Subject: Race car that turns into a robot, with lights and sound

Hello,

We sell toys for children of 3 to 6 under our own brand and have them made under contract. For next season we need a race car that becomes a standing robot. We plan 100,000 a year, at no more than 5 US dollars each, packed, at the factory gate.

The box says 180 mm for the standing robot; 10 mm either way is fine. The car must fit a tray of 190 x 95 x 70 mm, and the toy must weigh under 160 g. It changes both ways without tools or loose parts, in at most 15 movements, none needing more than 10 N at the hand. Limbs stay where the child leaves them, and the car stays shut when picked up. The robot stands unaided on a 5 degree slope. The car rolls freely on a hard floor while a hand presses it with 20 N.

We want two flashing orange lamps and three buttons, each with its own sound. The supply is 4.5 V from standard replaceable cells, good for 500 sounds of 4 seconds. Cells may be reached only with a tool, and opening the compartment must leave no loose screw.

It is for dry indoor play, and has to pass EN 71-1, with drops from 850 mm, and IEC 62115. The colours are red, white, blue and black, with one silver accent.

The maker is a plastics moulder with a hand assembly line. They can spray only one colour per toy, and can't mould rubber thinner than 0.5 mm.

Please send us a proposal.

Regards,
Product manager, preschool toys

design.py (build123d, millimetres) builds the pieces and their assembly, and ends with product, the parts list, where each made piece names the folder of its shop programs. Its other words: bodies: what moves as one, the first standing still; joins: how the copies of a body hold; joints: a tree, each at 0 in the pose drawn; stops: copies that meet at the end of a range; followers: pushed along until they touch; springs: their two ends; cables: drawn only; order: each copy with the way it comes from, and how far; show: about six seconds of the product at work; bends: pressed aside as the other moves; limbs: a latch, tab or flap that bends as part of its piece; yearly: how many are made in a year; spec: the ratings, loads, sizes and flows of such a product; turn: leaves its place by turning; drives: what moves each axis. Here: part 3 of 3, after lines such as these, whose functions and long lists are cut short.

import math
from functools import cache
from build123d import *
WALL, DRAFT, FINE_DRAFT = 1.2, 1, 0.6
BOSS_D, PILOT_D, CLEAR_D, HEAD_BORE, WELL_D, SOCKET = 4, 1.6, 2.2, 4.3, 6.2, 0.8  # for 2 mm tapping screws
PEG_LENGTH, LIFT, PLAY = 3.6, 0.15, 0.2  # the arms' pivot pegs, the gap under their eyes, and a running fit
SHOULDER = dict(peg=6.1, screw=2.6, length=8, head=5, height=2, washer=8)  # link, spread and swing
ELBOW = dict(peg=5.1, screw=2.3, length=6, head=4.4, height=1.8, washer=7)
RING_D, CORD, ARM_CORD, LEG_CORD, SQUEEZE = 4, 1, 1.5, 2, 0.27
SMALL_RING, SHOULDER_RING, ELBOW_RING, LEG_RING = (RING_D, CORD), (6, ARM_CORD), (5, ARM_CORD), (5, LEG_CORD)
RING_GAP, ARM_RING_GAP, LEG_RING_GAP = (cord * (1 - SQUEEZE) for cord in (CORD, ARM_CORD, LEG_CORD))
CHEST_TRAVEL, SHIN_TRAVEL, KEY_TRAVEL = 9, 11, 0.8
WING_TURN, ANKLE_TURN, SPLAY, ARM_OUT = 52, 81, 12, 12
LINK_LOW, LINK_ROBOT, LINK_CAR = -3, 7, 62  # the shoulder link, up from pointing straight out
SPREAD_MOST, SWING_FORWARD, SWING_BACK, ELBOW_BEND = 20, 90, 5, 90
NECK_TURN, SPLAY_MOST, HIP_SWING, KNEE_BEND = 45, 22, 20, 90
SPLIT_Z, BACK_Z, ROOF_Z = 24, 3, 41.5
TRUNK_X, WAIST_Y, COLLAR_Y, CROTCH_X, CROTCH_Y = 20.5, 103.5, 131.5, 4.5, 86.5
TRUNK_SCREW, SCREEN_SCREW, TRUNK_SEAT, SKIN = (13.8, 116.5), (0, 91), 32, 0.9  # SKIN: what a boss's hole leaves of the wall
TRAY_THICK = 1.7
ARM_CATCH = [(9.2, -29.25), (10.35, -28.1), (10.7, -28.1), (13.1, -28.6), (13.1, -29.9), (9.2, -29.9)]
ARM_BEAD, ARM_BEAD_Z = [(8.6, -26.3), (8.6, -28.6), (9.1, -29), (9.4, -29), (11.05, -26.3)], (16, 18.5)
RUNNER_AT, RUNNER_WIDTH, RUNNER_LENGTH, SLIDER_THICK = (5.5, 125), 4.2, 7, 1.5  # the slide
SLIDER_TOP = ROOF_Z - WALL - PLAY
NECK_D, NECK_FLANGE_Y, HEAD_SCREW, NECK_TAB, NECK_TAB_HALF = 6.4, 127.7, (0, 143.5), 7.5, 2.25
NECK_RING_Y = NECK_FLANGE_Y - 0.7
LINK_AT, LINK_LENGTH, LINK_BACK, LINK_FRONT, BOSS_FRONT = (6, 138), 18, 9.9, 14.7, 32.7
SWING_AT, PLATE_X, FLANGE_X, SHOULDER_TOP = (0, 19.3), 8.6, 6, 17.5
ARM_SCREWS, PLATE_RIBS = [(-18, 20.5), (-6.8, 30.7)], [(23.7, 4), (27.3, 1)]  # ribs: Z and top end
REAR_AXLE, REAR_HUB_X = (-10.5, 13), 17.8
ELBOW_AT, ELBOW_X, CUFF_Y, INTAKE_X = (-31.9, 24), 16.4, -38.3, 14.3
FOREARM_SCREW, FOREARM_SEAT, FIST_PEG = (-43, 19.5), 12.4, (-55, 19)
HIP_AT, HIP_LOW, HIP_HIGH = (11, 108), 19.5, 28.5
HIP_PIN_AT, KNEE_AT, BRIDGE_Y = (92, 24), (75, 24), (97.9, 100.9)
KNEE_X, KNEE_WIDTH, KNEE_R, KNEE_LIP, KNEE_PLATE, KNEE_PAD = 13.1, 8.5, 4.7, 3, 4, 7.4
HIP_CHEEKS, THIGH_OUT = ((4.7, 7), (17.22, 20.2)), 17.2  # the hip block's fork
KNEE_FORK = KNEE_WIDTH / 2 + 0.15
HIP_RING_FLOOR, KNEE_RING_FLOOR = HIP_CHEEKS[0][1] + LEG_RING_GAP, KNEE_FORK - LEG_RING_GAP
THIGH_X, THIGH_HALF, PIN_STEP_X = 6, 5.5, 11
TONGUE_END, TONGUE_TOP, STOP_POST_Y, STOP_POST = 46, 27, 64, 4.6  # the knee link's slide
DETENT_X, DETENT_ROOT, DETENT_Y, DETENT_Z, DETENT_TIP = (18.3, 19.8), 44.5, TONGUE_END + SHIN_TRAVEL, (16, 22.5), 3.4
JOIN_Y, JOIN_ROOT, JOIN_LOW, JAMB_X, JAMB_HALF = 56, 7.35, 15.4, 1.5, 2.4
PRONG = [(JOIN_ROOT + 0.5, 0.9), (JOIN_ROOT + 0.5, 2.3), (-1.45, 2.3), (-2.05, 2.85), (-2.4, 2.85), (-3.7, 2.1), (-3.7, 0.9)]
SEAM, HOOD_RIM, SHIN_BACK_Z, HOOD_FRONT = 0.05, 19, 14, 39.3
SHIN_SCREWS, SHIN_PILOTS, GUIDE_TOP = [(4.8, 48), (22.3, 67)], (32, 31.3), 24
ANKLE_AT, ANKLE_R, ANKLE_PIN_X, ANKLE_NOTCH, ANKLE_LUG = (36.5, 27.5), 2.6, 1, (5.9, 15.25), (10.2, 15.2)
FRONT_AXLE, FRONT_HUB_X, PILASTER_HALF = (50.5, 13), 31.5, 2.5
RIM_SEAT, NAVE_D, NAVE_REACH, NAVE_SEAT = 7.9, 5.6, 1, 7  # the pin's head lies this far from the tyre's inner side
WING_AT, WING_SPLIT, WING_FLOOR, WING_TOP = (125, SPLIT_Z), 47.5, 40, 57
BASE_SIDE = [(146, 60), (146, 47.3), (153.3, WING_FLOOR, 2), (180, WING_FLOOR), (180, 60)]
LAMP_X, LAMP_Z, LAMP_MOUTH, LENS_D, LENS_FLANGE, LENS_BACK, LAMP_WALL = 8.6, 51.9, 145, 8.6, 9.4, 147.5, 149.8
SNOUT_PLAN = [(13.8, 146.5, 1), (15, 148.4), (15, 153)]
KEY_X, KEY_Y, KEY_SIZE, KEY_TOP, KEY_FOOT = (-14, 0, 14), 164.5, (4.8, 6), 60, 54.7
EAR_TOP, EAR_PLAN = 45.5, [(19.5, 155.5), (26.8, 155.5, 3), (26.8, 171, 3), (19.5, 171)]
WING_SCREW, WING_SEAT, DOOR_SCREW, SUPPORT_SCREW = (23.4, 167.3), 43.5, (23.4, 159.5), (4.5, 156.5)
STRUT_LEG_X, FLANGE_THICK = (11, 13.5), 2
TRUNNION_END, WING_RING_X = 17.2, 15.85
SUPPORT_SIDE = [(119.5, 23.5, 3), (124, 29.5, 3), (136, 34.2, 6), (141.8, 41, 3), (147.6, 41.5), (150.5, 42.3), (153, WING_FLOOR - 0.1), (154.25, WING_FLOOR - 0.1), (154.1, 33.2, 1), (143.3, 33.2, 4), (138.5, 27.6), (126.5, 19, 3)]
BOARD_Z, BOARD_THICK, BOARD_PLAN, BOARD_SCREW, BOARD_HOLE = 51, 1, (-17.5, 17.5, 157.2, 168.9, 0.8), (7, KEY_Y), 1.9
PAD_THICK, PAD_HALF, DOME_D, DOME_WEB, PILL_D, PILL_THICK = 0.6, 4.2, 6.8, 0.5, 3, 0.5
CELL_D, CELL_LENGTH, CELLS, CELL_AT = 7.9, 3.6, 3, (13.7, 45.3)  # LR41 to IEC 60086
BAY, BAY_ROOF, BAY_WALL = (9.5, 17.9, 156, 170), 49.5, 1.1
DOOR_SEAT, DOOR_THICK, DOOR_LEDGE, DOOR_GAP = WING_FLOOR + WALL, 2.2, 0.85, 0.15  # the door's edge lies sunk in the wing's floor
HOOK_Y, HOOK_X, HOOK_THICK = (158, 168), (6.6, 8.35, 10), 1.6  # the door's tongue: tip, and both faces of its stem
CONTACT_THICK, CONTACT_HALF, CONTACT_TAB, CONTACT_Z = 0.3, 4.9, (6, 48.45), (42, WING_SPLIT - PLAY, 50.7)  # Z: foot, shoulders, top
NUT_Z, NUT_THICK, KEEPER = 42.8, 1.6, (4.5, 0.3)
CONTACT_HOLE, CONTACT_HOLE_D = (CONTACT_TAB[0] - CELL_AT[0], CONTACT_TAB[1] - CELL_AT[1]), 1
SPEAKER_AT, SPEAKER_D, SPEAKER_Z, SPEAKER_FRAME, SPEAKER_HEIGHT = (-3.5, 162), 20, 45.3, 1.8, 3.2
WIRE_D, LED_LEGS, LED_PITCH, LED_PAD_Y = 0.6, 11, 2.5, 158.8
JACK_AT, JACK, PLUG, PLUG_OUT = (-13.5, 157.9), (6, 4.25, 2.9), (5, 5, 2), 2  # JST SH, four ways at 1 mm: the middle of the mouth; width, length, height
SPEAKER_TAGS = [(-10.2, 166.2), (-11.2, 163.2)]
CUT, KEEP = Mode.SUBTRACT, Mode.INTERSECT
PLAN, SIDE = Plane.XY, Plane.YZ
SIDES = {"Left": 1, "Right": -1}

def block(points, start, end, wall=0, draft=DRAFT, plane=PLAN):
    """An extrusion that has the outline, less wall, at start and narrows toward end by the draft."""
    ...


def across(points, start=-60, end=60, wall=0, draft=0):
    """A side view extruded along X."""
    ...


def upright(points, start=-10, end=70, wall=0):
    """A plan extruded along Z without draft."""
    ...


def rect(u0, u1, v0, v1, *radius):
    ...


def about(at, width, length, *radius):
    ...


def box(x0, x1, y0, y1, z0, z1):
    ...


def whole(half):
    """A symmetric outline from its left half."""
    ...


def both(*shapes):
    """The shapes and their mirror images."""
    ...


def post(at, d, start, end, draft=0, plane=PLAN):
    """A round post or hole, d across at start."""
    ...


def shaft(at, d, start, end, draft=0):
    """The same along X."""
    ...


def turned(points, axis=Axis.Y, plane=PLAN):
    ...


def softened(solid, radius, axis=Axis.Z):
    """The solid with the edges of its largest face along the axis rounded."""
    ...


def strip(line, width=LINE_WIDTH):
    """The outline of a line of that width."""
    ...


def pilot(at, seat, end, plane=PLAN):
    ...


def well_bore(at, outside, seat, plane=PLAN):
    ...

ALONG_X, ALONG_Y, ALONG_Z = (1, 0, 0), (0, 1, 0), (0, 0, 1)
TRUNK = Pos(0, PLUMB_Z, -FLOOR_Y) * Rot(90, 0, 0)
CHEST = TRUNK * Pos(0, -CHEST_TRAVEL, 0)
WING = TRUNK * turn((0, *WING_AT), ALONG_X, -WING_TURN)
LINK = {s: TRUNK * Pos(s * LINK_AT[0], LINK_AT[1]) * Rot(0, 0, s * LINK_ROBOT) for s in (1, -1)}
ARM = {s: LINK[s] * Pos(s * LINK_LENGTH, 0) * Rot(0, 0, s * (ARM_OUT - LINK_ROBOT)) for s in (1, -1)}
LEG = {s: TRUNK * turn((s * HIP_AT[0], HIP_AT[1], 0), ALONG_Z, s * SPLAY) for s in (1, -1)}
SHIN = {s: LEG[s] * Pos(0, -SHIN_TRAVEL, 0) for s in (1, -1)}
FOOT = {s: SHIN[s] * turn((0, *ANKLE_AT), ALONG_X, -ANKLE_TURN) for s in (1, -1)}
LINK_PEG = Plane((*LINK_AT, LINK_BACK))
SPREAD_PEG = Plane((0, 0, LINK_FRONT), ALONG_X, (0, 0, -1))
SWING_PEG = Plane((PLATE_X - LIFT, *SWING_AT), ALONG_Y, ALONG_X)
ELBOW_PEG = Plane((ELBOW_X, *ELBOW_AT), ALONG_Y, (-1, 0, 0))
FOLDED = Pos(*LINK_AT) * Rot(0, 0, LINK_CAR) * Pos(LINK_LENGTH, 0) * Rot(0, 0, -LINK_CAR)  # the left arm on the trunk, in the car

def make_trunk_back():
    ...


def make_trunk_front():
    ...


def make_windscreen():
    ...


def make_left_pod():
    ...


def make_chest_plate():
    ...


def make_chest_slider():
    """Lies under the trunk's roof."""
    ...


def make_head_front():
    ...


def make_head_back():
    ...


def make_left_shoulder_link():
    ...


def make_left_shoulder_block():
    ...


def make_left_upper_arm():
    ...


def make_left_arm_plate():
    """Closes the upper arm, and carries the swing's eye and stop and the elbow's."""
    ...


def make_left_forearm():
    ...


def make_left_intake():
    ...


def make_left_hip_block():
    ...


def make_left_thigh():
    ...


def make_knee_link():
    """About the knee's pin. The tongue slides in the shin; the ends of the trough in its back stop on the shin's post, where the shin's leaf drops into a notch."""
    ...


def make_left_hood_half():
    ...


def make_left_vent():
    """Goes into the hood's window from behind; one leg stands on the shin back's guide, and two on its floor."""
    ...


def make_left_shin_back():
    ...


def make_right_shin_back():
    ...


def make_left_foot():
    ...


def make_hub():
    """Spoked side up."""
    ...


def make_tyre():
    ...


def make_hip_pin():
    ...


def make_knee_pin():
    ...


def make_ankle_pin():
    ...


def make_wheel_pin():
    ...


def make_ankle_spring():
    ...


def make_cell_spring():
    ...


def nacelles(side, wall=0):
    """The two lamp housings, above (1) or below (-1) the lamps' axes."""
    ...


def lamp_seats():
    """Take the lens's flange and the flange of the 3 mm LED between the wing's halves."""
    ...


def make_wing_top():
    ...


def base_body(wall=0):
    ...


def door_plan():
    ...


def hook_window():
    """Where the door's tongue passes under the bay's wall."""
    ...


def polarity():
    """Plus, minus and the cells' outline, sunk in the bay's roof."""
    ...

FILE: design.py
def make_wing_base():
    floor, (x0, x1, y0, y1) = WING_FLOOR + WALL, BAY
    grille = [(SPEAKER_AT[0] + 2.6 * i, SPEAKER_AT[1] + 2.6 * j) for i in range(-2, 3) for j in range(0, 3) if abs(i) + j < 4]
    with BuildPart() as part:
        snout = block(whole(SNOUT_PLAN), WING_FLOOR, LAMP_Z, draft=FINE_DRAFT) & across(BASE_SIDE)
        add([base_body(), snout, *[n & box(-15, 15, 140, 153, 0, 60) for n in nacelles(-1)]])
        add(both(block(EAR_PLAN, EAR_TOP, WING_FLOOR, draft=2), block(rect(TRUNK_X - 1, TRUNK_X, EAR_PLAN[0][1] + 0.1, EAR_PLAN[-1][1] - 0.1), WING_SPLIT, EAR_TOP, draft=-FINE_DRAFT)))
        add([base_body(WALL) - snout, block(rect(-13.6, 13.6, LAMP_WALL, 156), 53, WING_FLOOR) & across(BASE_SIDE, wall=WALL)], mode=CUT)
        add((post(SPEAKER_AT, SPEAKER_D + 2.4, SPEAKER_Z + 1.4, floor - 1, -DRAFT) & base_body(0.7)) - [post(SPEAKER_AT, SPEAKER_D + 0.2, SPEAKER_Z, 60), box(4.5, 9, 150, 175, SPEAKER_Z, 60), post(SPEAKER_AT, SPEAKER_D - 1, 50, 30, FINE_DRAFT) - block(rect(HOOK_X[0] - 1.4, 9, 150, 175), 40, 60, draft=FINE_DRAFT)])
        add(both(post(SUPPORT_SCREW, BOSS_D + 0.4, SPEAKER_Z - 0.2, floor - 1, -DRAFT)))
        add([block(rect(*BAY), BAY_ROOF + BAY_WALL, floor - 1, -BAY_WALL, -FINE_DRAFT), block(rect(x1, TRUNK_X - 0.8, y0 - BAY_WALL - 0.1, y1 + BAY_WALL + 0.1), WING_SPLIT - 0.05, floor - 1, draft=-FINE_DRAFT)])
        add(block(rect(HOOK_X[1] - 1.3, TRUNK_X, y0 - 2.2, y1 + 3), DOOR_SEAT + WALL, floor - 1) & base_body(0.6))  # the frame of the door's recess
        add([block(rect(x0 - 1.8, x0, y - 1.3, y + 1.3), CONTACT_Z[1], floor - 1, draft=-FINE_DRAFT) for y in (y0 + 0.25, y1 - 0.25)])
        add([block(rect(*BAY), BAY_ROOF, 35, draft=-FINE_DRAFT), upright(door_plan(), 35, DOOR_SEAT, -DOOR_GAP), *polarity()], mode=CUT)
        add([block(rect(CELL_AT[0] - CONTACT_HALF, CELL_AT[0] + CONTACT_HALF, y, y + CONTACT_THICK), CONTACT_Z[1] + 0.5, 40.5, -0.04, -FINE_DRAFT) for y in (y0, y1 - CONTACT_THICK)], mode=CUT)  # grooves for the contacts
        add([box(x0 - 2, x1 + 2, y, y + 1.2, CONTACT_Z[1], 55) for y in (y0 - 0.05, y1 - 1.15)], mode=CUT)
        add(box(x0 + 0.3, CELL_AT[0] + 2.6, y1 - 3.3, y1 - 1, BAY_ROOF - 1, 55), mode=CUT)  # lets the cell spring in
        add([block(rect(HOOK_X[0] - 0.3, HOOK_X[1] - DOOR_GAP, HOOK_Y[0] - PLAY, HOOK_Y[1] + PLAY), floor, WING_SPLIT, draft=-FINE_DRAFT), hook_window()], mode=CUT)
        add([*lamp_seats(), *[post(at, 1.5, 38, floor + 0.5) for at in grille], *both(pilot(SUPPORT_SCREW, 38, 47))], mode=CUT)
        add(both(*well_bore(WING_SCREW, WING_FLOOR, WING_SEAT), post(WING_SCREW, BOSS_D + 0.2, WING_SEAT, 47)), mode=CUT)
        add([post(DOOR_SCREW, CLEAR_D, 38, 47), post(DOOR_SCREW, KEEPER[0] + 0.2, 38, DOOR_SEAT + KEEPER[1] + 0.02), post(BOARD_SCREW, 3.6, BAY_ROOF - 0.3, 55)], mode=CUT)
        add(block(rect(-EAR_PLAN[1][0] + WALL, -TRUNK_X - 0.1, EAR_PLAN[0][1] + WALL, WING_SCREW[1] - WELL_D / 2 - 0.2, 1.8), EAR_TOP + 1, floor), mode=CUT)
        with BuildSketch(Plane.XY.offset(NUT_Z)):  # takes an ISO 4032 M2 nut
            with Locations(DOOR_SCREW):
                RegularPolygon(2 + PLAY / 2, 6, major_radius=False, rotation=30)
        extrude(amount=4.2, taper=-FINE_DRAFT, mode=CUT)
    return part.part


def make_wing_support():
    z = WING_AT[1]
    with BuildPart() as part:
        add(both(*[block(rect(*STRUT_LEG_X, 110, 160), z, end, draft=FINE_DRAFT) & across(SUPPORT_SIDE) for end in (15, 45)]))
        add(both(softened(shaft(WING_AT, RING_D, STRUT_LEG_X[0] + 1, TRUNNION_END + 0.3), 0.55, Axis.X)))
        add(across([(148.5, 38.3), (150.7, 42), (153, WING_FLOOR - 0.1), (154.1, WING_FLOOR - 0.1), (153.95, 33.4, 1), (150.9, 33.4)], -STRUT_LEG_X[0] - 1, STRUT_LEG_X[0] + 1))
        add(block(whole([(STRUT_LEG_X[1] - 0.4, 151), (STRUT_LEG_X[1] - 0.4, 154.2, 0.5), (7.9, 154.2, 1), (7.9, SUPPORT_SCREW[1] + 3, 2)]), WING_FLOOR, WING_FLOOR - FLANGE_THICK))
        add([block(rect(x - 0.65, x + 0.65, 150, 160), WING_FLOOR - 1, 34, draft=FINE_DRAFT) & across([(152, 39), (152, 35.2), (154.5, 35.2), (159, 38), (159, 39)]) for x in (-7.1, 0, 7.1)])
        add(both(post(SUPPORT_SCREW, CLEAR_D, 30, 50)), mode=CUT)
    return part.part


def make_cell_door():
    """Lies sunk in the wing's floor, with a tongue along one side and a screw on the other.."""
    (tip, edge, back), under = HOOK_X, DOOR_SEAT + DOOR_GAP
    tongue = [(edge + 0.05, WING_FLOOR + 0.5), (back + 0.6, WING_FLOOR + 0.5), (back + 0.6, DOOR_SEAT), (back, under + HOOK_THICK, 0.5), (tip, under + HOOK_THICK, 0.5), (tip, under, 0.3), (edge + 0.05, under, 0.15)]
    with BuildPart() as part:
        add([upright(door_plan(), WING_FLOOR, DOOR_SEAT), block(door_plan(), WING_FLOOR, DOOR_SEAT - DOOR_THICK, draft=20)])
        add(upright(tongue, -HOOK_Y[1], -HOOK_Y[0]).rotate(Axis.X, 90))
        add(box(CELL_AT[0] - 1, CELL_AT[0] + 1, BAY[2] + 0.6, BAY[3] - 0.6, WING_FLOOR, CELL_AT[1] - CELL_D / 2))
        add(post(DOOR_SCREW, CLEAR_D, 30, 50), mode=CUT)
    return part.part


def make_lens():
    """Along Z from its back; the bore is pushed onto a 3 mm LED."""
    height, r = LENS_BACK - 141.8, LENS_D / 2
    with BuildPart() as part:
        add(turned([(1.49, 2.7), (1.49, 0.25), (1.7, 0), (LENS_FLANGE / 2, 0), (LENS_FLANGE / 2, 1.2), (r, 1.2), (r - 0.1, height, 3.4), (0, height), (0, 4.3), (1.48, 4.3, 0.8)], Axis.Z, Plane.XZ))
    return part.part


def make_button():
    with BuildPart() as part:
        add(softened(block(about((0, 0), *KEY_SIZE, 1), 0, KEY_TOP - KEY_FOOT, draft=FINE_DRAFT), 0.8))
        add(block(about((0, 0), KEY_SIZE[0] + 0.6, KEY_SIZE[1] + 1.8, 1), 0, WING_TOP - WALL - KEY_FOOT))
        add(post((0, 0), 2, -1, KEY_TOP - KEY_FOOT - 1.4, DRAFT), mode=CUT)
    return part.part


def make_key_pad():
    """Three domes that return the buttons."""
    top, r, web = KEY_FOOT - BOARD_Z - BOARD_THICK, DOME_D / 2, DOME_WEB * math.sqrt(2)  # the web slopes at 45 degrees
    with BuildPart() as part:
        add(upright(rect(-17.7, 17.7, -PAD_HALF, PAD_HALF, 1), 0, PAD_THICK))
        with Locations([(x, 0) for x in KEY_X]):
            add(turned([(0, 0), (r, 0), (r, PAD_THICK), (1.9, top - 0.6), (1.8, top), (0, top)], Axis.Z, Plane.XZ))
            add(turned([(0, -1), (r - 0.3, -1), (r - 0.3, PAD_THICK + 0.3 - web), (1.9 - 0.3, top - 0.3 - web), (1.55, KEY_TRAVEL + PILL_THICK), (0, KEY_TRAVEL + PILL_THICK)], Axis.Z, Plane.XZ), mode=CUT)
        add(both(post((BOARD_SCREW[0], 0), 3.9, -1, 2)), mode=CUT)
    return part.part


def make_sound_board():
    """Its origin lies under the middle button.."""
    x0, x1, y0, y1, corner = BOARD_PLAN
    with BuildPart() as part:
        add(upright(rect(x0, x1, y0 - KEY_Y, y1 - KEY_Y, corner), 0, BOARD_THICK))
        add(both(post((BOARD_SCREW[0], 0), BOARD_HOLE, -1, 2)), mode=CUT)
    return part.part


def contact_outline():
    """About the cells' axis: the plate, whose edges run in the bay's grooves, its shoulders and its solder tab."""
    (foot, low, high), half, tab = (z - CELL_AT[1] for z in CONTACT_Z), CONTACT_HALF, CONTACT_HOLE[0] - 1.2
    tab_top = 2 * CONTACT_HOLE[1] - low
    return [(-half, foot, 0.6), (half, foot, 0.6), (half, low, 0.15), (half + 0.6, low, 0.15), (half + 0.6, tab_top, 0.3), (3.4, high, 0.3), (-2.6, high, 0.3), (-3.7, tab_top, 0.3), (tab, tab_top, 0.5), (tab, low, 0.5), (-half, low, 0.15)]


def make_cell_contact():
    with BuildPart() as part:
        add(upright(contact_outline(), 0, CONTACT_THICK))
        add(post(CONTACT_HOLE, CONTACT_HOLE_D, -1, 1), mode=CUT)
    return part.part


# ---- Bought parts


def make_cell():
    """LR41, plus side down."""
    with BuildPart() as part:
        add([post((0, 0), CELL_D, 0, CELL_LENGTH - 0.4), post((0, 0), 5.6, 1, CELL_LENGTH)])
    return part.part


def make_speaker():
    with BuildPart() as part:
        add([post((0, 0), SPEAKER_D, 0, SPEAKER_FRAME), post((0, 0), 11, 1, SPEAKER_HEIGHT)])
        add(post((0, 0), SPEAKER_D - 2.4, -0.1, 0.6, 70), mode=CUT)
    return part.part


def make_led():
    """Its legs are cranked onto the board's pads; the anode is the one toward +X."""
    rise = BOARD_Z + BOARD_THICK + 0.25 - LAMP_Z
    leg = strip([(0, 0.5), (0, -4), (rise, -6), (rise, -LED_LEGS)], 0.5)
    with BuildPart() as part:
        add([turned([(0, 0), (1.9, 0), (1.9, 1), (1.5, 1), (1.5, 5.16, 1.45), (0, 5.16)], Axis.Z, Plane.XZ), *both(across(leg, LED_PITCH / 2 - 0.25, LED_PITCH / 2 + 0.25))])
    return part.part


def plug_body(grip=0):
    """About the middle of the socket's mouth on the board; it is off centre in the socket, so it goes in one way up only."""
    width, length, height = PLUG
    return box(grip - width / 2, width / 2 - grip, -PLUG_OUT, length - PLUG_OUT, -0.3 - height, -0.3)


def make_socket():
    width, length, height = JACK
    with BuildPart() as part:
        add(box(-width / 2, width / 2, 0, length, -height, 0))
        add(plug_body(0.02), mode=CUT)
    return part.part


def make_plug():
    with BuildPart() as part:
        add(plug_body())
    return part.part


def screw(d, length, head, height, washer=0, point=0.8):
    """A pan-head screw with a cross recess."""
    with BuildPart() as part:
        add(turned([(0, -length), (0.1 * d if point > 0.5 else 0.38 * d, -length), (d / 2, point * d - length), (d / 2, 0), (head / 2, 0), (head / 2, height, 0.45 * height), (0, height)], Axis.Z, Plane.XZ))
        if washer:
            add(post((0, 0), washer, 0, 0.5))
        add([block(about((0, 0), *size), height + 0.1, height * 0.4, draft=8) for size in ((d, d / 4), (d / 4, d))], mode=CUT)
    return part.part


def pivot_screw(pivot):
    return screw(*(pivot[size] for size in ("screw", "length", "head", "height", "washer")))


def make_shoulder_screw():
    return pivot_screw(SHOULDER)


def make_elbow_screw():
    return pivot_screw(ELBOW)


def make_nut():
    with BuildPart() as part:
        with BuildSketch():
            RegularPolygon(2, 6, major_radius=False, rotation=30)
            Circle(1, mode=CUT)
        extrude(amount=NUT_THICK)
    return part.part


def make_keeper():
    """Its bore closes on the door screw's thread, so that the screw stays in the door."""
    with BuildPart() as part:
        add(post((0, 0), KEEPER[0], 0, KEEPER[1]))
        add(post((0, 0), 2, -1, 1), mode=CUT)
    return part.part


def make_pill():
    with BuildPart() as part:
        add(post((0, 0), PILL_D, 0, PILL_THICK))
    return part.part


def ring(bore, cord):
    with BuildPart() as part:
        Torus((bore + cord) / 2, cord / 2)
    return part.part


def make_ring():
    return ring(*SMALL_RING)


def make_shoulder_ring():
    return ring(*SHOULDER_RING)


def make_elbow_ring():
    return ring(*ELBOW_RING)


def make_leg_ring():
    return ring(*LEG_RING)


# ---- The right side's pieces


def make_right_pod():
    return mirror(make_left_pod(), SIDE)


def make_right_shoulder_link():
    return mirror(make_left_shoulder_link(), SIDE)


def make_right_shoulder_block():
    return mirror(make_left_shoulder_block(), SIDE)


def make_right_upper_arm():
    return mirror(make_left_upper_arm(), SIDE)


def make_right_arm_plate():
    return mirror(make_left_arm_plate(), SIDE)


def make_right_forearm():
    return mirror(make_left_forearm(), SIDE)


def make_right_intake():
    return mirror(make_left_intake(), SIDE)


def make_right_hip_block():
    return mirror(make_left_hip_block(), SIDE)


def make_right_thigh():
    return mirror(make_left_thigh(), SIDE)


def make_right_hood_half():
    return mirror(make_left_hood_half(), SIDE)


def make_right_vent():
    return mirror(make_left_vent(), SIDE)


def make_right_foot():
    return mirror(make_left_foot(), SIDE)


# ---- Placing


def aim(link, at, way, side=1, x_dir=None):
    """A place on a link: its origin at that point and its Z that way, mirrored for the right side."""
    return link * Plane(origin=(side * at[0], *at[1:]), x_dir=x_dir, z_dir=(side * way[0], *way[1:])).location


def on_pegs(height, planes=(LINK_PEG, SPREAD_PEG, SWING_PEG)):
    """The places at that height on the arms' pegs, each left and right."""
    pegs = [(TRUNK if plane is LINK_PEG else ARM[s], plane, s) for plane in planes for s in LR]
    return [aim(link, tuple(plane.from_local_coords((0, 0, height))), tuple(plane.z_dir), s) for link, plane, s in pegs]


def spot(link, *at):
    return [round(v, 4) for v in (link * Pos(*at)).position]


def way(link, *along):
    return [round(v, 6) for v in (link * Pos(*along)).position - link.position]


UP, DOWN, OUT, IN, AHEAD, ASTERN = (0, 0, 1), (0, 0, -1), (1, 0, 0), (-1, 0, 0), (0, -1, 0), (0, 1, 0)
LR = (1, -1)
HEAD = TRUNK * Pos(0, 0, SPLIT_Z)
WHEELS = [*[aim(FOOT[s], (FRONT_HUB_X, *FRONT_AXLE), OUT, s) for s in LR], *[aim(ARM[s], (REAR_HUB_X, *REAR_AXLE), OUT, s) for s in LR]]
CELL_START = BAY[2] + CONTACT_THICK
KEYS = ("Red", "White", "Blue")


# ---- The product


def made(name, material, finish, **more):
    return {name: {"folder": name.lower().replace(" ", "_"), "material": material, "finish": finish, **more}}


def pair(name, material, finish):
    return made(f"Left {name}", material, finish) | made(f"Right {name}", material, finish)


def hinge(name, on, moves, link, at, axis, span=None, holds_by=None, **more):
    joint = {"name": name, "type": "hinge", "on": on, "moves": moves, "at": spot(link, *at), "axis": way(link, *axis), **more}
    return joint | ({"range": span, "holds_by": holds_by} if span else {})


def slide(name, on, moves, link, at, axis, travel, **more):
    return {"name": name, "type": "slide", "on": on, "moves": moves, "at": spot(link, *at), "axis": way(link, *axis), "range": [0, travel], **more}


def put(copies, link=None, along=None, travel=30, side=1):
    step = {"put": [copies] if isinstance(copies, str) else copies}
    return step | ({"from": way(link, side * along[0], *along[1:]), "travel": travel} if along else {})


def leaf(name, copy, link, side, room, root, axis, most, against):
    """A leaf that bends about its root as part of its piece, and the copy that presses it aside."""
    x0, x1, y0, y1, z0, z1 = room
    x0, x1 = sorted((side * x0, side * x1))
    limb = {"name": name, "of": copy, "box": [[x0, y0, z0], [x1, y1, z1]], "at": spot(link, side * root[0], *root[1:]), "axis": way(link, *axis), "range": [0, most]}
    return limb, {"joint": name, "between": [name, against], "toward": -1}

def limbs(side):
    """Bodies, joints, stops, joins, springs and steps of assembly of one arm and one leg."""
    s, name, n = SIDES[side], side.lower(), 1 if side == "Left" else 2
    own = lambda *pieces: [f"{side} {piece}-1" for piece in pieces]
    two = lambda piece: [f"{piece}-{2 * n - 1}", f"{piece}-{2 * n}"]
    link, shoulder, upper, plate, forearm, intake = own("shoulder link", "shoulder block", "upper arm", "arm plate", "forearm", "intake")
    hip, thigh, hood, back, vent, foot = own("hip block", "thigh", "hood half", "shin back", "vent", "foot")
    knee, hip_pin, knee_pin, ankle_pin, spring, intake_screw = (f"{piece}-{n}" for piece in ("Knee link", "Hip pin", "Knee pin", "Ankle pin", "Ankle spring", "Intake screw"))
    spread_screw, swing_screw = (f"Joint screw-{n + 2 * k}" for k in (1, 2))
    link_ring, spread_ring, swing_ring = (f"Arm ring-{n + 2 * k}" for k in range(3))
    elbow_screw, elbow_ring, splay_ring, hip_ring, knee_ring = (f"{piece}-{n}" for piece in ("Elbow screw", "Elbow ring", "Splay ring", "Hip ring", "Knee ring"))
    front, rear = ([f"{piece}-{k}" for piece in ("Hub", "Tyre", "Wheel pin")] for k in (n, n + 2))
    bodies = {"link": [link], "shoulder": [shoulder, spread_screw, spread_ring, swing_screw, swing_ring], "upper arm": [upper, plate, *two("Arm screw"), rear[2]], "forearm": [forearm, intake, intake_screw, elbow_screw, elbow_ring], "rear wheel": rear[:2],
              "hip": [hip, hip_pin], "thigh": [thigh, hip_ring, knee_pin], "knee": [knee, knee_ring], "shin": [hood, back, vent, *two("Shin screw")], "foot": [foot, ankle_pin, front[2], spring], "front wheel": front[:2]}
    of = {body: f"{name} {body}" for body in bodies}
    spread, axis = ARM_OUT - LINK_ROBOT, (0, 0, s)
    joints = [
        hinge(f"{name} shoulder link", "trunk", of["link"], LINK[s], (0, 0, LINK_BACK + 1), axis, [LINK_LOW - LINK_ROBOT, LINK_CAR - LINK_ROBOT], [link_ring, link], after={"wing": WING_TURN}),
        hinge(f"{name} shoulder spread", of["link"], of["shoulder"], ARM[s], (0, 0, LINK_FRONT - 1), axis, [-LINK_CAR - spread, SPREAD_MOST - spread], [spread_ring, link], after={"wing": WING_TURN, f"{name} hip splay": -SPLAY, f"{name} shoulder link": LINK_CAR - LINK_ROBOT}),
        hinge(f"{name} shoulder swing", of["shoulder"], of["upper arm"], ARM[s], (s * (PLATE_X + 1), *SWING_AT), ALONG_X, [-SWING_FORWARD, SWING_BACK], [swing_ring, plate]),
        hinge(f"{name} elbow", of["upper arm"], of["forearm"], ARM[s], (s * (ELBOW_X - 1), *ELBOW_AT), ALONG_X, [-ELBOW_BEND, 0], [elbow_ring, plate]),
        hinge(f"{name} rear wheel", of["upper arm"], of["rear wheel"], ARM[s], (s * (REAR_HUB_X + 3), *REAR_AXLE), ALONG_X),
        hinge(f"{name} hip splay", "trunk", of["hip"], TRUNK, (s * HIP_AT[0], HIP_AT[1], SPLIT_Z), axis, [-SPLAY, SPLAY_MOST - SPLAY], [splay_ring, hip], lifted=True),
        hinge(f"{name} hip swing", of["hip"], of["thigh"], LEG[s], (s * (HIP_RING_FLOOR + THIGH_OUT) / 2, *HIP_PIN_AT), ALONG_X, [-HIP_SWING, HIP_SWING], [hip_ring, hip], lifted=True),
        hinge(f"{name} knee", of["thigh"], of["knee"], LEG[s], (s * KNEE_X, *KNEE_AT), ALONG_X, [0, KNEE_BEND], [knee_ring, thigh], lifted=True),
        slide(f"{name} shin", of["knee"], of["shin"], SHIN[s], (s * KNEE_X, STOP_POST_Y, HOOD_RIM + 1), ALONG_Y, SHIN_TRAVEL, holds_by=[back, knee], lifted=True),
        hinge(f"{name} ankle", of["shin"], of["foot"], SHIN[s], (s * sum(ANKLE_LUG) / 2, *ANKLE_AT), ALONG_X, [0, ANKLE_TURN], [spring, hood], lifted=True),
        hinge(f"{name} front wheel", of["foot"], of["front wheel"], FOOT[s], (s * (FRONT_HUB_X + 3), *FRONT_AXLE), ALONG_X),
    ]
    meet = {"shoulder link": [[link, "Trunk back-1"]] * 2, "shoulder spread": [[shoulder, link]] * 2, "shoulder swing": [[plate, shoulder]] * 2, "elbow": [[forearm, plate]] * 2,
            "hip splay": [[hip, "Trunk back-1"]] * 2, "hip swing": [[thigh, hip]] * 2, "knee": [[knee, thigh]] * 2, "shin": [[back, knee]] * 2, "ankle": [[foot, hood], [foot, back]]}
    spans = {joint["name"]: joint.get("range") for joint in joints}
    stops = [{"joint": f"{name} {joint}", "at": at, "between": between} for joint, pairs in meet.items() for at, between in zip(spans[f"{name} {joint}"], pairs)]
    joins = [[front[1], front[0], "press"], [rear[1], rear[0], "press"], [front[2], foot, "press"], [rear[2], upper, "press"], [hip_pin, hip, "press"], [knee_pin, thigh, "press"], [ankle_pin, foot, "press"], [hip_ring, thigh, "press"], [knee_ring, knee, "press"],
             [f"{side} pod-1", "Trunk front-1", "glue"]]  # tyres and rings are stretched on, pins are knurled, and the pod takes solvent cement
    springs = [{"copy": spring, "from": [of["foot"], spot(SHIN[s], s * ANKLE_NOTCH[0], *ANKLE_AT)], "to": [of["shin"], spot(SHIN[s], s * ANKLE_LUG[0], *ANKLE_AT)]}]
    wheel = lambda copies, link, label: {"group": f"{name} {label}", "steps": [put(copies[0]), put(copies[1], link, IN, 12, s)]}
    steps = [
        wheel(front, FOOT[s], "front wheel"), wheel(rear, ARM[s], "rear wheel"),
        {"group": f"{name} foot", "steps": [put(foot), put(f"@{name} front wheel", FOOT[s], OUT, 20, s), put(front[2], FOOT[s], OUT, 20, s)]},
        {"group": f"{name} knee", "steps": [put(knee), put(knee_ring, LEG[s], OUT, 10)]},
        {"group": f"{name} thigh", "steps": [put(thigh), put(hip_ring, LEG[s], IN, 10, s)]},
        {"group": f"{name} leg", "steps": [put(hood), put(vent, SHIN[s], DOWN), put(f"@{name} knee", SHIN[s], DOWN), put(back, SHIN[s], DOWN), put(two("Shin screw"), SHIN[s], DOWN),
                                           put(f"@{name} foot", SHIN[s], AHEAD, 50), put(spring, SHIN[s], UP), put(ankle_pin, SHIN[s], IN, 30, s),
                                           put(f"@{name} thigh", LEG[s], ASTERN), put(knee_pin, LEG[s], IN, 30, s), put(hip, LEG[s], ASTERN), put(hip_pin, LEG[s], OUT, 30, s)]},
        {"group": f"{name} forearm", "steps": [put(forearm), put(intake, ARM[s], OUT, 20, s), put(intake_screw, ARM[s], IN, 20, s), put(elbow_ring, ARM[s], IN, 20, s)]},
        {"group": f"{name} arm", "steps": [put(shoulder), put(swing_ring, ARM[s], OUT, 20, s), put(plate, ARM[s], OUT, 20, s), put(swing_screw, ARM[s], OUT, 20, s), put(upper, ARM[s], OUT, 30, s), put(two("Arm screw"), ARM[s], IN, 30, s),
                                           put(f"@{name} forearm", ARM[s], OUT, 30, s), put(elbow_screw, ARM[s], IN, 20, s), put(f"@{name} rear wheel", ARM[s], OUT, 20, s), put(rear[2], ARM[s], OUT, 20, s),
                                           put(spread_ring, ARM[s], DOWN, 15), put(link, ARM[s], DOWN, 15), put(spread_screw, ARM[s], DOWN, 15)]},
    ]
    catch = [(FOLDED * Pos(*corner)).position for corner in ARM_CATCH]
    (x0, x1), (y0, y1) = ((min(values) - 0.3, max(values) + 0.3) for values in ([p.X for p in catch], [p.Y for p in catch]))
    tray_top, leaf_x = BACK_Z + TRAY_THICK + 0.7, sum(DETENT_X) / 2
    leaves = [
        leaf(f"{name} arm catch", "Trunk back-1", TRUNK, s, (x0, x1, y0, y1, tray_top, ARM_BEAD_Z[1] + 0.5), ((x0 + x1) / 2, (y0 + y1) / 2, tray_top), ALONG_X, 5, upper),
        leaf(f"{name} shin detent", back, SHIN[s], s, (KNEE_X + DETENT_TIP - 0.3, DETENT_X[1] + 0.5, DETENT_ROOT + 0.1, DETENT_Y + 1.6, DETENT_Z[0] - 0.3, DETENT_Z[1] + 0.3), (leaf_x, DETENT_ROOT + 0.1, sum(DETENT_Z) / 2), (0, 0, -s), 5, knee),
    ]
    return {"leaves": leaves, "bodies": {of[body]: copies for body, copies in bodies.items()}, "joints": joints, "stops": stops, "joins": joins, "springs": springs, "steps": steps}


def lead(colour, *points):
    """A lead in the wing through those points, each with its direction."""
    return {"d": WIRE_D, "finish": f"{colour} plastic", "through": [["wing", spot(WING, *at), way(WING, *along)] for at, along in points]}


def from_plug(k):
    """The way of the plug's lead k: down, and along the wing's side to its rear, which leaves the slack to plug it in with the wing open."""
    x, y, z, lane = JACK_AT[0] + k - 1.5, JACK_AT[1] - PLUG_OUT, BOARD_Z - 0.3 - PLUG[2] / 2, -18.3 + 0.8 * k
    return [((x, y, z), AHEAD), ((x, y - 2.2, z - 2.2), DOWN), ((x - 1.4, y - 0.3, z - 4.4), (-0.6, 0.8, 0)), ((lane, 162, z - 4.4), ASTERN)]


def cell_lead(colour, k, contact_y, inward):
    """On over the speaker's rim to a contact's tab."""
    (x, z), rear = CONTACT_TAB, 168.4 + 0.8 * (1 - k)
    last = [((x - 1.5, 165, z + 0.7), AHEAD), ((x, contact_y, z), AHEAD)] if inward == ASTERN else [((x - 2.2, contact_y - 2.2, z), OUT), ((x, contact_y, z), ASTERN)]
    return lead(colour, *from_plug(k), ((-14, rear, z + 0.7), OUT), ((-1, rear, z + 0.7 - 1.4 * k), OUT), *last)


def speaker_lead(k, tag):
    """Round behind the speaker to one of its tags."""
    z, rear = SPEAKER_Z + SPEAKER_FRAME + WIRE_D / 2, 171.6 - 0.8 * (k - 2)
    return lead("blue", *from_plug(k), ((-15.5 + 0.8 * (k - 2), rear - 2.4, z - 2), ASTERN), ((-13, rear, z - 0.8), OUT), ((tag[0], rear - 2.4, z + 0.2), AHEAD), ((*tag, z), AHEAD))


def of_limbs(key):
    return [item for limb in LIMBS for item in limb[key]]


def each_side(**moves):
    return {f"{side} {joint.replace('_', ' ')}": value for side in ("left", "right") for joint, value in moves.items()}


RED, WHITE, BLUE, BLACK = "#e0241f plastic", "#f4f2ee plastic", "#0a6cc0 plastic", "#1c1c1e plastic"
ACETAL, PIN_STEEL = "acetal (POM)", "cold-heading steel C10C"
LIMBS = [limbs(side) for side in SIDES]
SHELL_SCREWS = ("Trunk screw", "Slider screw", "Head screw", "Arm screw", "Intake screw", "Shin screw", "Wing screw", "Support screw")
LED_BACK = LENS_BACK + 1
PRONG_MIDDLE = (PRONG[0][1] + PRONG[1][1]) / 2
LEAVES = of_limbs("leaves") + [
    leaf(f"{which} leg catch", "Left shin back-1", SHIN[1], 1, (PRONG[-1][0] - 0.5, JOIN_ROOT - 0.4, *sorted((JOIN_Y + s * 0.5, JOIN_Y + s * 3.1)), JOIN_LOW - 0.1, HOOD_RIM),
         (JOIN_ROOT - 0.4, JOIN_Y + s * PRONG_MIDDLE, (JOIN_LOW + HOOD_RIM) / 2), (0, 0, s), 4, "Right shin back-1") for which, s in (("upper", 1), ("lower", -1))]
PILLS = [f"Carbon pill-{n}" for n in (1, 2, 3)]
BUTTONS = [f"{colour.lower()} button" for colour in KEYS]
LEGS_TO_CAR = each_side(hip_splay=-SPLAY, shin=SHIN_TRAVEL, ankle=ANKLE_TURN)
LINKS_TO_CAR = {"chest": CHEST_TRAVEL, **each_side(shoulder_link=LINK_CAR - LINK_ROBOT, shoulder_spread=LINK_ROBOT - LINK_CAR)}
ARMS_TO_CAR = each_side(shoulder_spread=LINK_ROBOT - ARM_OUT - LINK_CAR)

if __name__ == "__main__":
    hub, tyre, wheel_pin, button, contact = make_hub(), make_tyre(), make_wheel_pin(), make_button(), make_cell_contact()
    knee_link, hip_pin, knee_pin, ankle_pin, ankle_spring = make_knee_link(), make_hip_pin(), make_knee_pin(), make_ankle_pin(), make_ankle_spring()
    lens, led, cell, pill = make_lens(), make_led(), make_cell(), make_pill()
    small_ring, shoulder_ring, elbow_ring, leg_ring = make_ring(), make_shoulder_ring(), make_elbow_ring(), make_leg_ring()
    shell_screw, joint_screw, elbow_screw, board_screw = screw(2, 6, 3.8, 1.66), make_shoulder_screw(), make_elbow_screw(), screw(1.7, 5, 3.2, 1.4)
    assembly = Compound(children=[
        TRUNK * make_trunk_back(),  # Trunk back-1
        TRUNK * make_trunk_front(),  # Trunk front-1
        TRUNK * make_windscreen(),  # Windscreen-1
        TRUNK * make_left_pod(),  # Left pod-1
        TRUNK * make_right_pod(),  # Right pod-1
        *[aim(TRUNK, (*at, TRUNK_SEAT - WALL), DOWN, s) * shell_screw for at, s in ((TRUNK_SCREW, 1), (TRUNK_SCREW, -1), (SCREEN_SCREW, 1))],  # Trunk screw
        CHEST * make_chest_plate(),  # Chest plate-1
        CHEST * Pos(0, RUNNER_AT[1], SLIDER_TOP) * make_chest_slider(),  # Chest slider-1
        *[aim(CHEST, (*RUNNER_AT, SLIDER_TOP - SLIDER_THICK), DOWN, s) * shell_screw for s in LR],  # Slider screw
        HEAD * make_head_front(),  # Head front-1
        HEAD * make_head_back(),  # Head back-1
        aim(HEAD, (*HEAD_SCREW, -WALL), DOWN) * shell_screw,  # Head screw-1
        aim(HEAD, (0, NECK_RING_Y, 0), ASTERN) * small_ring,  # Neck ring-1
        LINK[1] * make_left_shoulder_link(),  # Left shoulder link-1
        LINK[-1] * make_right_shoulder_link(),  # Right shoulder link-1
        ARM[1] * make_left_shoulder_block(),  # Left shoulder block-1
        ARM[-1] * make_right_shoulder_block(),  # Right shoulder block-1
        ARM[1] * make_left_upper_arm(),  # Left upper arm-1
        ARM[-1] * make_right_upper_arm(),  # Right upper arm-1
        ARM[1] * make_left_arm_plate(),  # Left arm plate-1
        ARM[-1] * make_right_arm_plate(),  # Right arm plate-1
        ARM[1] * make_left_forearm(),  # Left forearm-1
        ARM[-1] * make_right_forearm(),  # Right forearm-1
        ARM[1] * make_left_intake(),  # Left intake-1
        ARM[-1] * make_right_intake(),  # Right intake-1
        *[place * joint_screw for place in on_pegs(PEG_LENGTH)],  # Joint screw
        *[place * shoulder_ring for place in on_pegs(ARM_RING_GAP / 2)],  # Arm ring
        *[place * elbow_screw for place in on_pegs(PEG_LENGTH, [ELBOW_PEG])],  # Elbow screw
        *[place * elbow_ring for place in on_pegs(ARM_RING_GAP / 2, [ELBOW_PEG])],  # Elbow ring
        *[aim(ARM[s], (PLATE_X, *at), IN, s) * shell_screw for s in LR for at in ARM_SCREWS],  # Arm screw
        *[aim(ARM[s], (FOREARM_SEAT - WALL, *FOREARM_SCREW), IN, s) * shell_screw for s in LR],  # Intake screw
        LEG[1] * make_left_hip_block(),  # Left hip block-1
        LEG[-1] * make_right_hip_block(),  # Right hip block-1
        LEG[1] * make_left_thigh(),  # Left thigh-1
        LEG[-1] * make_right_thigh(),  # Right thigh-1
        *[LEG[s] * Pos(s * KNEE_X, *KNEE_AT) * knee_link for s in LR],  # Knee link
        *[aim(LEG[s], (HIP_CHEEKS[1][1], *HIP_PIN_AT), OUT, s) * hip_pin for s in LR],  # Hip pin
        *[aim(LEG[s], (THIGH_X, *KNEE_AT), IN, s) * knee_pin for s in LR],  # Knee pin
        *[aim(TRUNK, (*HIP_AT, HIP_HIGH + LEG_RING_GAP / 2), UP, s) * leg_ring for s in LR],  # Splay ring
        *[aim(LEG[s], (HIP_RING_FLOOR - LEG_RING_GAP / 2, *HIP_PIN_AT), IN, s) * leg_ring for s in LR],  # Hip ring
        *[aim(LEG[s], (s * KNEE_X + KNEE_FORK - LEG_RING_GAP / 2, *KNEE_AT), OUT) * leg_ring for s in LR],  # Knee ring
        SHIN[1] * make_left_hood_half(),  # Left hood half-1
        SHIN[-1] * make_right_hood_half(),  # Right hood half-1
        SHIN[1] * make_left_vent(),  # Left vent-1
        SHIN[-1] * make_right_vent(),  # Right vent-1
        SHIN[1] * make_left_shin_back(),  # Left shin back-1
        SHIN[-1] * make_right_shin_back(),  # Right shin back-1
        *[aim(SHIN[s], (*at, HOOD_RIM - WALL), DOWN, s) * shell_screw for s in LR for at in SHIN_SCREWS],  # Shin screw
        FOOT[1] * make_left_foot(),  # Left foot-1
        FOOT[-1] * make_right_foot(),  # Right foot-1
        *[aim(FOOT[s], (ANKLE_PIN_X, *ANKLE_AT), IN, s) * ankle_pin for s in LR],  # Ankle pin
        *[aim(FOOT[s], (ANKLE_NOTCH[0], *ANKLE_AT), OUT, s) * ankle_spring for s in LR],  # Ankle spring
        *[wheel * hub for wheel in WHEELS],  # Hub
        *[wheel * tyre for wheel in WHEELS],  # Tyre
        *[wheel * Pos(0, 0, NAVE_SEAT) * wheel_pin for wheel in WHEELS],  # Wheel pin
        WING * make_wing_top(),  # Wing top-1
        WING * make_wing_base(),  # Wing base-1
        WING * make_wing_support(),  # Wing support-1
        *[aim(WING, (WING_RING_X, *WING_AT), OUT, s) * small_ring for s in LR],  # Wing ring
        *[aim(WING, (*WING_SCREW, WING_SEAT - WALL), DOWN, s) * shell_screw for s in LR],  # Wing screw
        *[aim(WING, (*SUPPORT_SCREW, WING_FLOOR - FLANGE_THICK), DOWN, s) * shell_screw for s in LR],  # Support screw
        *[aim(WING, (LAMP_X, LENS_BACK, LAMP_Z), AHEAD, s) * lens for s in LR],  # Lens
        *[aim(WING, (LAMP_X, LED_BACK, LAMP_Z), AHEAD, s, ALONG_X) * led for s in LR],  # LED
        WING * Pos(KEY_X[0], KEY_Y, KEY_FOOT) * button,  # Red button-1
        WING * Pos(KEY_X[1], KEY_Y, KEY_FOOT) * button,  # White button-1
        WING * Pos(KEY_X[2], KEY_Y, KEY_FOOT) * button,  # Blue button-1
        WING * Pos(0, KEY_Y, BOARD_Z + BOARD_THICK) * make_key_pad(),  # Key pad-1
        *[WING * Pos(x, KEY_Y, BOARD_Z + BOARD_THICK + KEY_TRAVEL) * pill for x in KEY_X],  # Carbon pill
        WING * Pos(0, KEY_Y, BOARD_Z) * make_sound_board(),  # Sound board-1
        *[aim(WING, (*BOARD_SCREW, BOARD_Z), DOWN, s) * board_screw for s in LR],  # Board screw
        WING * Pos(*JACK_AT, BOARD_Z) * make_socket(),  # Socket-1
        WING * Pos(*JACK_AT, BOARD_Z) * make_plug(),  # Plug-1
        WING * Pos(*SPEAKER_AT, SPEAKER_Z) * make_speaker(),  # Speaker-1
        *[aim(WING, (CELL_AT[0], y, CELL_AT[1]), AHEAD, 1, ALONG_X) * contact for y in (CELL_START, BAY[3])],  # Cell contact
        *[aim(WING, (CELL_AT[0], CELL_START + k * CELL_LENGTH, CELL_AT[1]), ASTERN) * cell for k in range(CELLS)],  # Cell
        aim(WING, (CELL_AT[0], CELL_START + CELLS * CELL_LENGTH, CELL_AT[1]), ASTERN) * make_cell_spring(),  # Cell spring-1
        WING * make_cell_door(),  # Cell door-1
        aim(WING, (*DOOR_SCREW, DOOR_SEAT - DOOR_THICK), DOWN) * screw(2, 6, 4, 1.6, point=0.12),  # Door screw-1
        WING * Pos(*DOOR_SCREW, NUT_Z) * make_nut(),  # Door nut-1
        WING * Pos(*DOOR_SCREW, DOOR_SEAT) * make_keeper(),  # Door washer-1
    ])

product = {
    "name": "Transforming race car robot",
    "yearly": 100000,
    "pieces": {
        **made("Trunk back", "ABS", BLACK), **made("Trunk front", "ABS", WHITE), **made("Windscreen", "ABS", BLUE), **pair("pod", "ABS", BLUE),
        **made("Chest plate", "ABS", RED), **made("Chest slider", ACETAL, BLACK, flexible=True), **made("Head front", "ABS", WHITE), **made("Head back", "ABS", WHITE),
        **pair("shoulder link", "PA6", BLACK), **pair("shoulder block", ACETAL, BLACK), **pair("upper arm", "ABS", RED), **pair("arm plate", "ABS", RED),
        **pair("forearm", "ABS", RED), **pair("intake", "ABS", "#c4c6ca paint"),
        **pair("hip block", ACETAL, BLACK), **pair("thigh", "ABS", WHITE), **made("Knee link", "PA6", "#dedddb plastic"),
        **pair("hood half", "ABS", WHITE), **pair("vent", "ABS", BLACK), **pair("shin back", "ABS", WHITE), **pair("foot", "ABS", RED),
        **made("Hub", "ABS", BLUE), **made("Tyre", "TPE", "black rubber"),
        **made("Hip pin", PIN_STEEL, "nickel"), **made("Knee pin", PIN_STEEL, "nickel"), **made("Ankle pin", PIN_STEEL, "nickel"), **made("Wheel pin", PIN_STEEL, "nickel"),
        **made("Ankle spring", "stainless steel 304", "stainless steel"), **made("Cell spring", "stainless steel 304", "nickel"),
        **made("Wing top", "ABS", RED), **made("Wing base", "ABS", BLACK), **made("Wing support", "PA6", BLACK), **made("Cell door", "ABS", BLACK), **made("Lens", "PC", "#ff8a1e plastic"),
        **{f"{colour} button": {"folder": "button", "material": "PC", "finish": finish} for colour, finish in zip(KEYS, ("#e8301c plastic", WHITE, BLUE))},
        **made("Key pad", "silicone", "light grey rubber"), **made("Sound board", "FR4", "green"), **made("Cell contact", "brass C260", "nickel"),
        **{name: {"bought": "TAPPING 2x6"} for name in SHELL_SCREWS},
        **{name: {"bought": f"washer-head tapping screw PWA {pivot['screw']} x {pivot['length']}", "material": "steel", "finish": "zinc steel",
                  "threads": [{"male": True, "d": pivot["screw"], "pitch": -1, "from": [0, 0, 0], "to": [0, 0, -pivot["length"]]}]} for name, pivot in (("Joint screw", SHOULDER), ("Elbow screw", ELBOW))},
        "Board screw": {"bought": "TAPPING 1.7x5"}, "Door screw": {"bought": "ISO7045 M2x6"}, "Door nut": {"bought": "ISO4032 M2"},
        "Door washer": {"bought": "retaining washer M2, 4.5 x 0.3", "material": "PA6", "finish": WHITE, "grams": 0.01},
        **{f"{joint} ring": {"bought": "ORING {}x{}".format(*size)} for size, joints in ((SMALL_RING, ("Neck", "Wing")), (SHOULDER_RING, ("Arm",)), (ELBOW_RING, ("Elbow",)), (LEG_RING, ("Splay", "Hip", "Knee"))) for joint in joints},
        "Socket": {"bought": "socket JST SH SM04B-SRSS-TB, 4 ways, 1 A", "material": "PA6", "finish": WHITE, "grams": 0.09},
        "Plug": {"bought": "plug JST SH SHR-04V-S, 4 ways, 1 A, with crimped leads", "material": "PA6", "finish": WHITE, "grams": 0.05},
        "Carbon pill": {"bought": "conductive carbon pill 3 x 0.5", "material": "silicone", "finish": "black rubber", "grams": 0.004},
        "LED": {"bought": "orange 3 mm light-emitting diode, its legs cranked and cut to 11", "material": "acrylic", "finish": "#ff9a2e plastic", "grams": 0.1},
        "Cell": {"bought": "LR41 alkaline button cell 1.5 V 32 mAh", "material": "steel", "finish": "nickel", "grams": 0.6},
        "Speaker": {"bought": "film speaker 20 mm 100 ohm 0.25 W", "material": "steel", "finish": "zinc steel", "grams": 1.8},
    },
    "bodies": {
        "trunk": ["Trunk back-1", "Trunk front-1"],
        "chest": ["Chest plate-1", "Chest slider-1", "Slider screw-1", "Slider screw-2"],
        "head": ["Head front-1", "Head back-1", "Head screw-1", "Neck ring-1"],
        "wing": [*[f"{piece}-1" for piece in ("Wing top", "Wing base", "Wing support", "Key pad", "Sound board", "Socket", "Plug", "Speaker", "Cell spring", "Cell door", "Door screw", "Door nut", "Door washer")],
                 *[f"{piece}-{n}" for piece in ("Wing screw", "Support screw", "Lens", "LED", "Board screw", "Cell contact", "Wing ring") for n in (1, 2)], *PILLS, *[f"Cell-{n + 1}" for n in range(CELLS)]],
        **{f"{colour.lower()} button": [f"{colour} button-1"] for colour in KEYS},
        **LIMBS[0]["bodies"], **LIMBS[1]["bodies"],
    },
    "joins": [*of_limbs("joins"), *[[copy, "Key pad-1", "overmould"] for copy in PILLS], ["Cell spring-1", "Cell contact-2", "solder"],
              *[[copy, "Sound board-1", "solder"] for copy in ("LED-1", "LED-2", "Socket-1")], *[[f"Lens-{n}", f"LED-{n}", "press"] for n in (1, 2)], ["Plug-1", "Socket-1", "press"]],
    "joints": [
        hinge("wing", "trunk", "wing", TRUNK, (0, *WING_AT), ALONG_X, [0, WING_TURN], ["Wing ring-1", "Trunk back-1"]),
        slide("chest", "trunk", "chest", CHEST, (0, RUNNER_AT[1], ROOF_Z), ALONG_Y, CHEST_TRAVEL, holds_by=["Chest slider-1", "Trunk front-1"], after={"wing": WING_TURN}),
        hinge("neck", "trunk", "head", HEAD, (0, COLLAR_Y - 1, 0), ALONG_Y, [-NECK_TURN, NECK_TURN], ["Neck ring-1", "Trunk back-1"]),
        *[slide(f"{colour.lower()} button", "wing", f"{colour.lower()} button", WING, (x, KEY_Y, WING_TOP), DOWN, KEY_TRAVEL) for colour, x in zip(KEYS, KEY_X)],
        *of_limbs("joints"),
    ],
    "stops": [  # a button's stroke ends where its pill meets the board
        {"joint": "wing", "at": 0, "between": ["Wing support-1", "Trunk back-1"]}, {"joint": "wing", "at": WING_TURN, "between": ["Wing support-1", "Trunk front-1"]},
        *[{"joint": "chest", "at": at, "between": ["Chest plate-1", "Trunk front-1"]} for at in (0, CHEST_TRAVEL)],
        *[{"joint": "neck", "at": at, "between": ["Head back-1", "Trunk back-1"]} for at in (-NECK_TURN, NECK_TURN)],
        *[{"joint": f"{colour.lower()} button", "at": 0, "between": [f"{colour} button-1", "Wing top-1"]} for colour in KEYS],
        *of_limbs("stops"),
    ],
    "drives": [],
    "limbs": [limb for limb, _ in LEAVES],
    "followers": [follower for _, follower in LEAVES],
    "bends": [*[["Key pad-1", f"{colour} button-1"] for colour in KEYS], ["Chest slider-1", "Trunk front-1"]],
    "springs": of_limbs("springs"),
    # One rail: three LR41 cells in series, 4.5 V, about 20 mA while it sounds (3.9 V under that load); half of their 32 mAh gives 720 sounds of 4 s. The chip sleeps.
    # Cells and speaker: four leads to the plug in the board's J1. The chip's PWM bridge drives the speaker. LEDs: legs soldered to D2 and D3, fed through R2 and R3. Buttons: a pill closes comb SW1, SW2 or SW3.
    "cables": [
        cell_lead("red", 0, CELL_START, ASTERN), cell_lead("black", 1, BAY[3] - CONTACT_THICK, AHEAD),
        *map(speaker_lead, (2, 3), SPEAKER_TAGS),
    ],
    "order": [
        *of_limbs("steps"),
        {"group": "head", "steps": [put("Head back-1"), put("Head front-1", HEAD, UP), put("Head screw-1", HEAD, DOWN), put("Neck ring-1", HEAD, AHEAD, 10)]},
        {"group": "board", "steps": [put("Sound board-1"), put("Socket-1", WING, DOWN, 10), put(["LED-1", "LED-2"], WING, UP, 10), put(["Lens-1", "Lens-2"], WING, AHEAD, 10)]},
        {"group": "key pad", "steps": [put("Key pad-1"), put(PILLS, WING, DOWN, 10)]},  # the pills lie in the pad's mould and come out as part of it
        {"group": "minus contact", "steps": [put("Cell contact-2"), put("Cell spring-1", WING, AHEAD, 10)]},
        {"group": "wing top", "steps": [put("Wing top-1"), put([f"{colour} button-1" for colour in KEYS], WING, DOWN), put("@key pad", WING, DOWN), put("@board", WING, DOWN), put(["Board screw-1", "Board screw-2"], WING, DOWN),
                                        {"put": ["Plug-1"], "path": [way(WING, 0, -3.5, 0), way(WING, 0, 0, -15)]}]},
        {"group": "wing", "steps": [put("Wing base-1"), put("Door nut-1", WING, UP), put("Cell contact-1", WING, UP), put("@minus contact", WING, UP), put("Speaker-1", WING, UP),
                                    put("@wing top", WING, UP), put(["Wing screw-1", "Wing screw-2"], WING, DOWN),
                                    *[put(f"Cell-{n}", WING, DOWN) for n in (3, 2, 1)], put("Door washer-1", WING, DOWN),
                                    {"put": ["Cell door-1"], "turn": {"at": spot(WING, HOOK_X[1], 0, WING_FLOOR), "axis": way(WING, *ALONG_Y), "angle": 30}, "path": [way(WING, 1.1, 0, -0.65), way(WING, 0, 0, -15)]}, put("Door screw-1", WING, DOWN),
                                    put("Wing support-1", WING, DOWN), put(["Support screw-1", "Support screw-2"], WING, DOWN), put("Wing ring-1", WING, OUT, 10), put("Wing ring-2", WING, IN, 10)]},
        {"group": "front", "steps": [put("Trunk front-1"), put("Left pod-1", TRUNK, OUT), put("Right pod-1", TRUNK, IN),
                                     put("Chest plate-1", TRUNK, UP), put("Chest slider-1", TRUNK, DOWN), put(["Slider screw-1", "Slider screw-2"], TRUNK, DOWN)]},
        put("Trunk back-1"), put(["Arm ring-1", "Arm ring-2"], TRUNK, UP), put("@left arm", TRUNK, UP, 50), put("@right arm", TRUNK, UP, 50), put(["Joint screw-1", "Joint screw-2"], TRUNK, UP),
        put("@left leg", TRUNK, UP, 70), put("@right leg", TRUNK, UP, 70), put(["Splay ring-1", "Splay ring-2"], TRUNK, UP), put("Windscreen-1", TRUNK, UP), put("Trunk screw-3", TRUNK, DOWN),
        put("@wing", TRUNK, UP, 70), put("@head", TRUNK, UP, 40), put("@front", TRUNK, UP, 50),
        put(["Trunk screw-1", "Trunk screw-2"], TRUNK, DOWN),
    ],
    "show": [
        {"move": dict.fromkeys(BUTTONS, KEY_TRAVEL), "light": True, "seconds": 0.4},
        {"move": {**dict.fromkeys(BUTTONS, 0), "neck": 35, **each_side(shoulder_swing=-45, elbow=-70), "left hip swing": -18, "left knee": 35}, "seconds": 1},
        {"move": {"neck": -35, "left hip swing": 0, "left knee": 0, "right hip swing": -18, "right knee": 35}, "seconds": 0.6},
        {"move": {"neck": 0, **each_side(shoulder_swing=0, elbow=0), "right hip swing": 0, "right knee": 0}, "seconds": 0.6},
        {"move": {"wing": WING_TURN}, "seconds": 0.6},
        {"move": LEGS_TO_CAR, "seconds": 0.8},
        {"move": LINKS_TO_CAR, "seconds": 0.5},
        {"move": ARMS_TO_CAR, "seconds": 0.3},
        {"move": each_side(front_wheel=360, rear_wheel=360), "seconds": 0.8},
        {"move": LINKS_TO_CAR, "seconds": 0.3},
        {"move": dict.fromkeys(LINKS_TO_CAR, 0), "seconds": 0.4},
        {"move": dict.fromkeys(LEGS_TO_CAR, 0), "seconds": 0.7},
        {"move": {"wing": 0}, "seconds": 0.5},
    ],
    "spec": {"size": [None, None, 180], "grams": 120, "volts": 4.5},
}
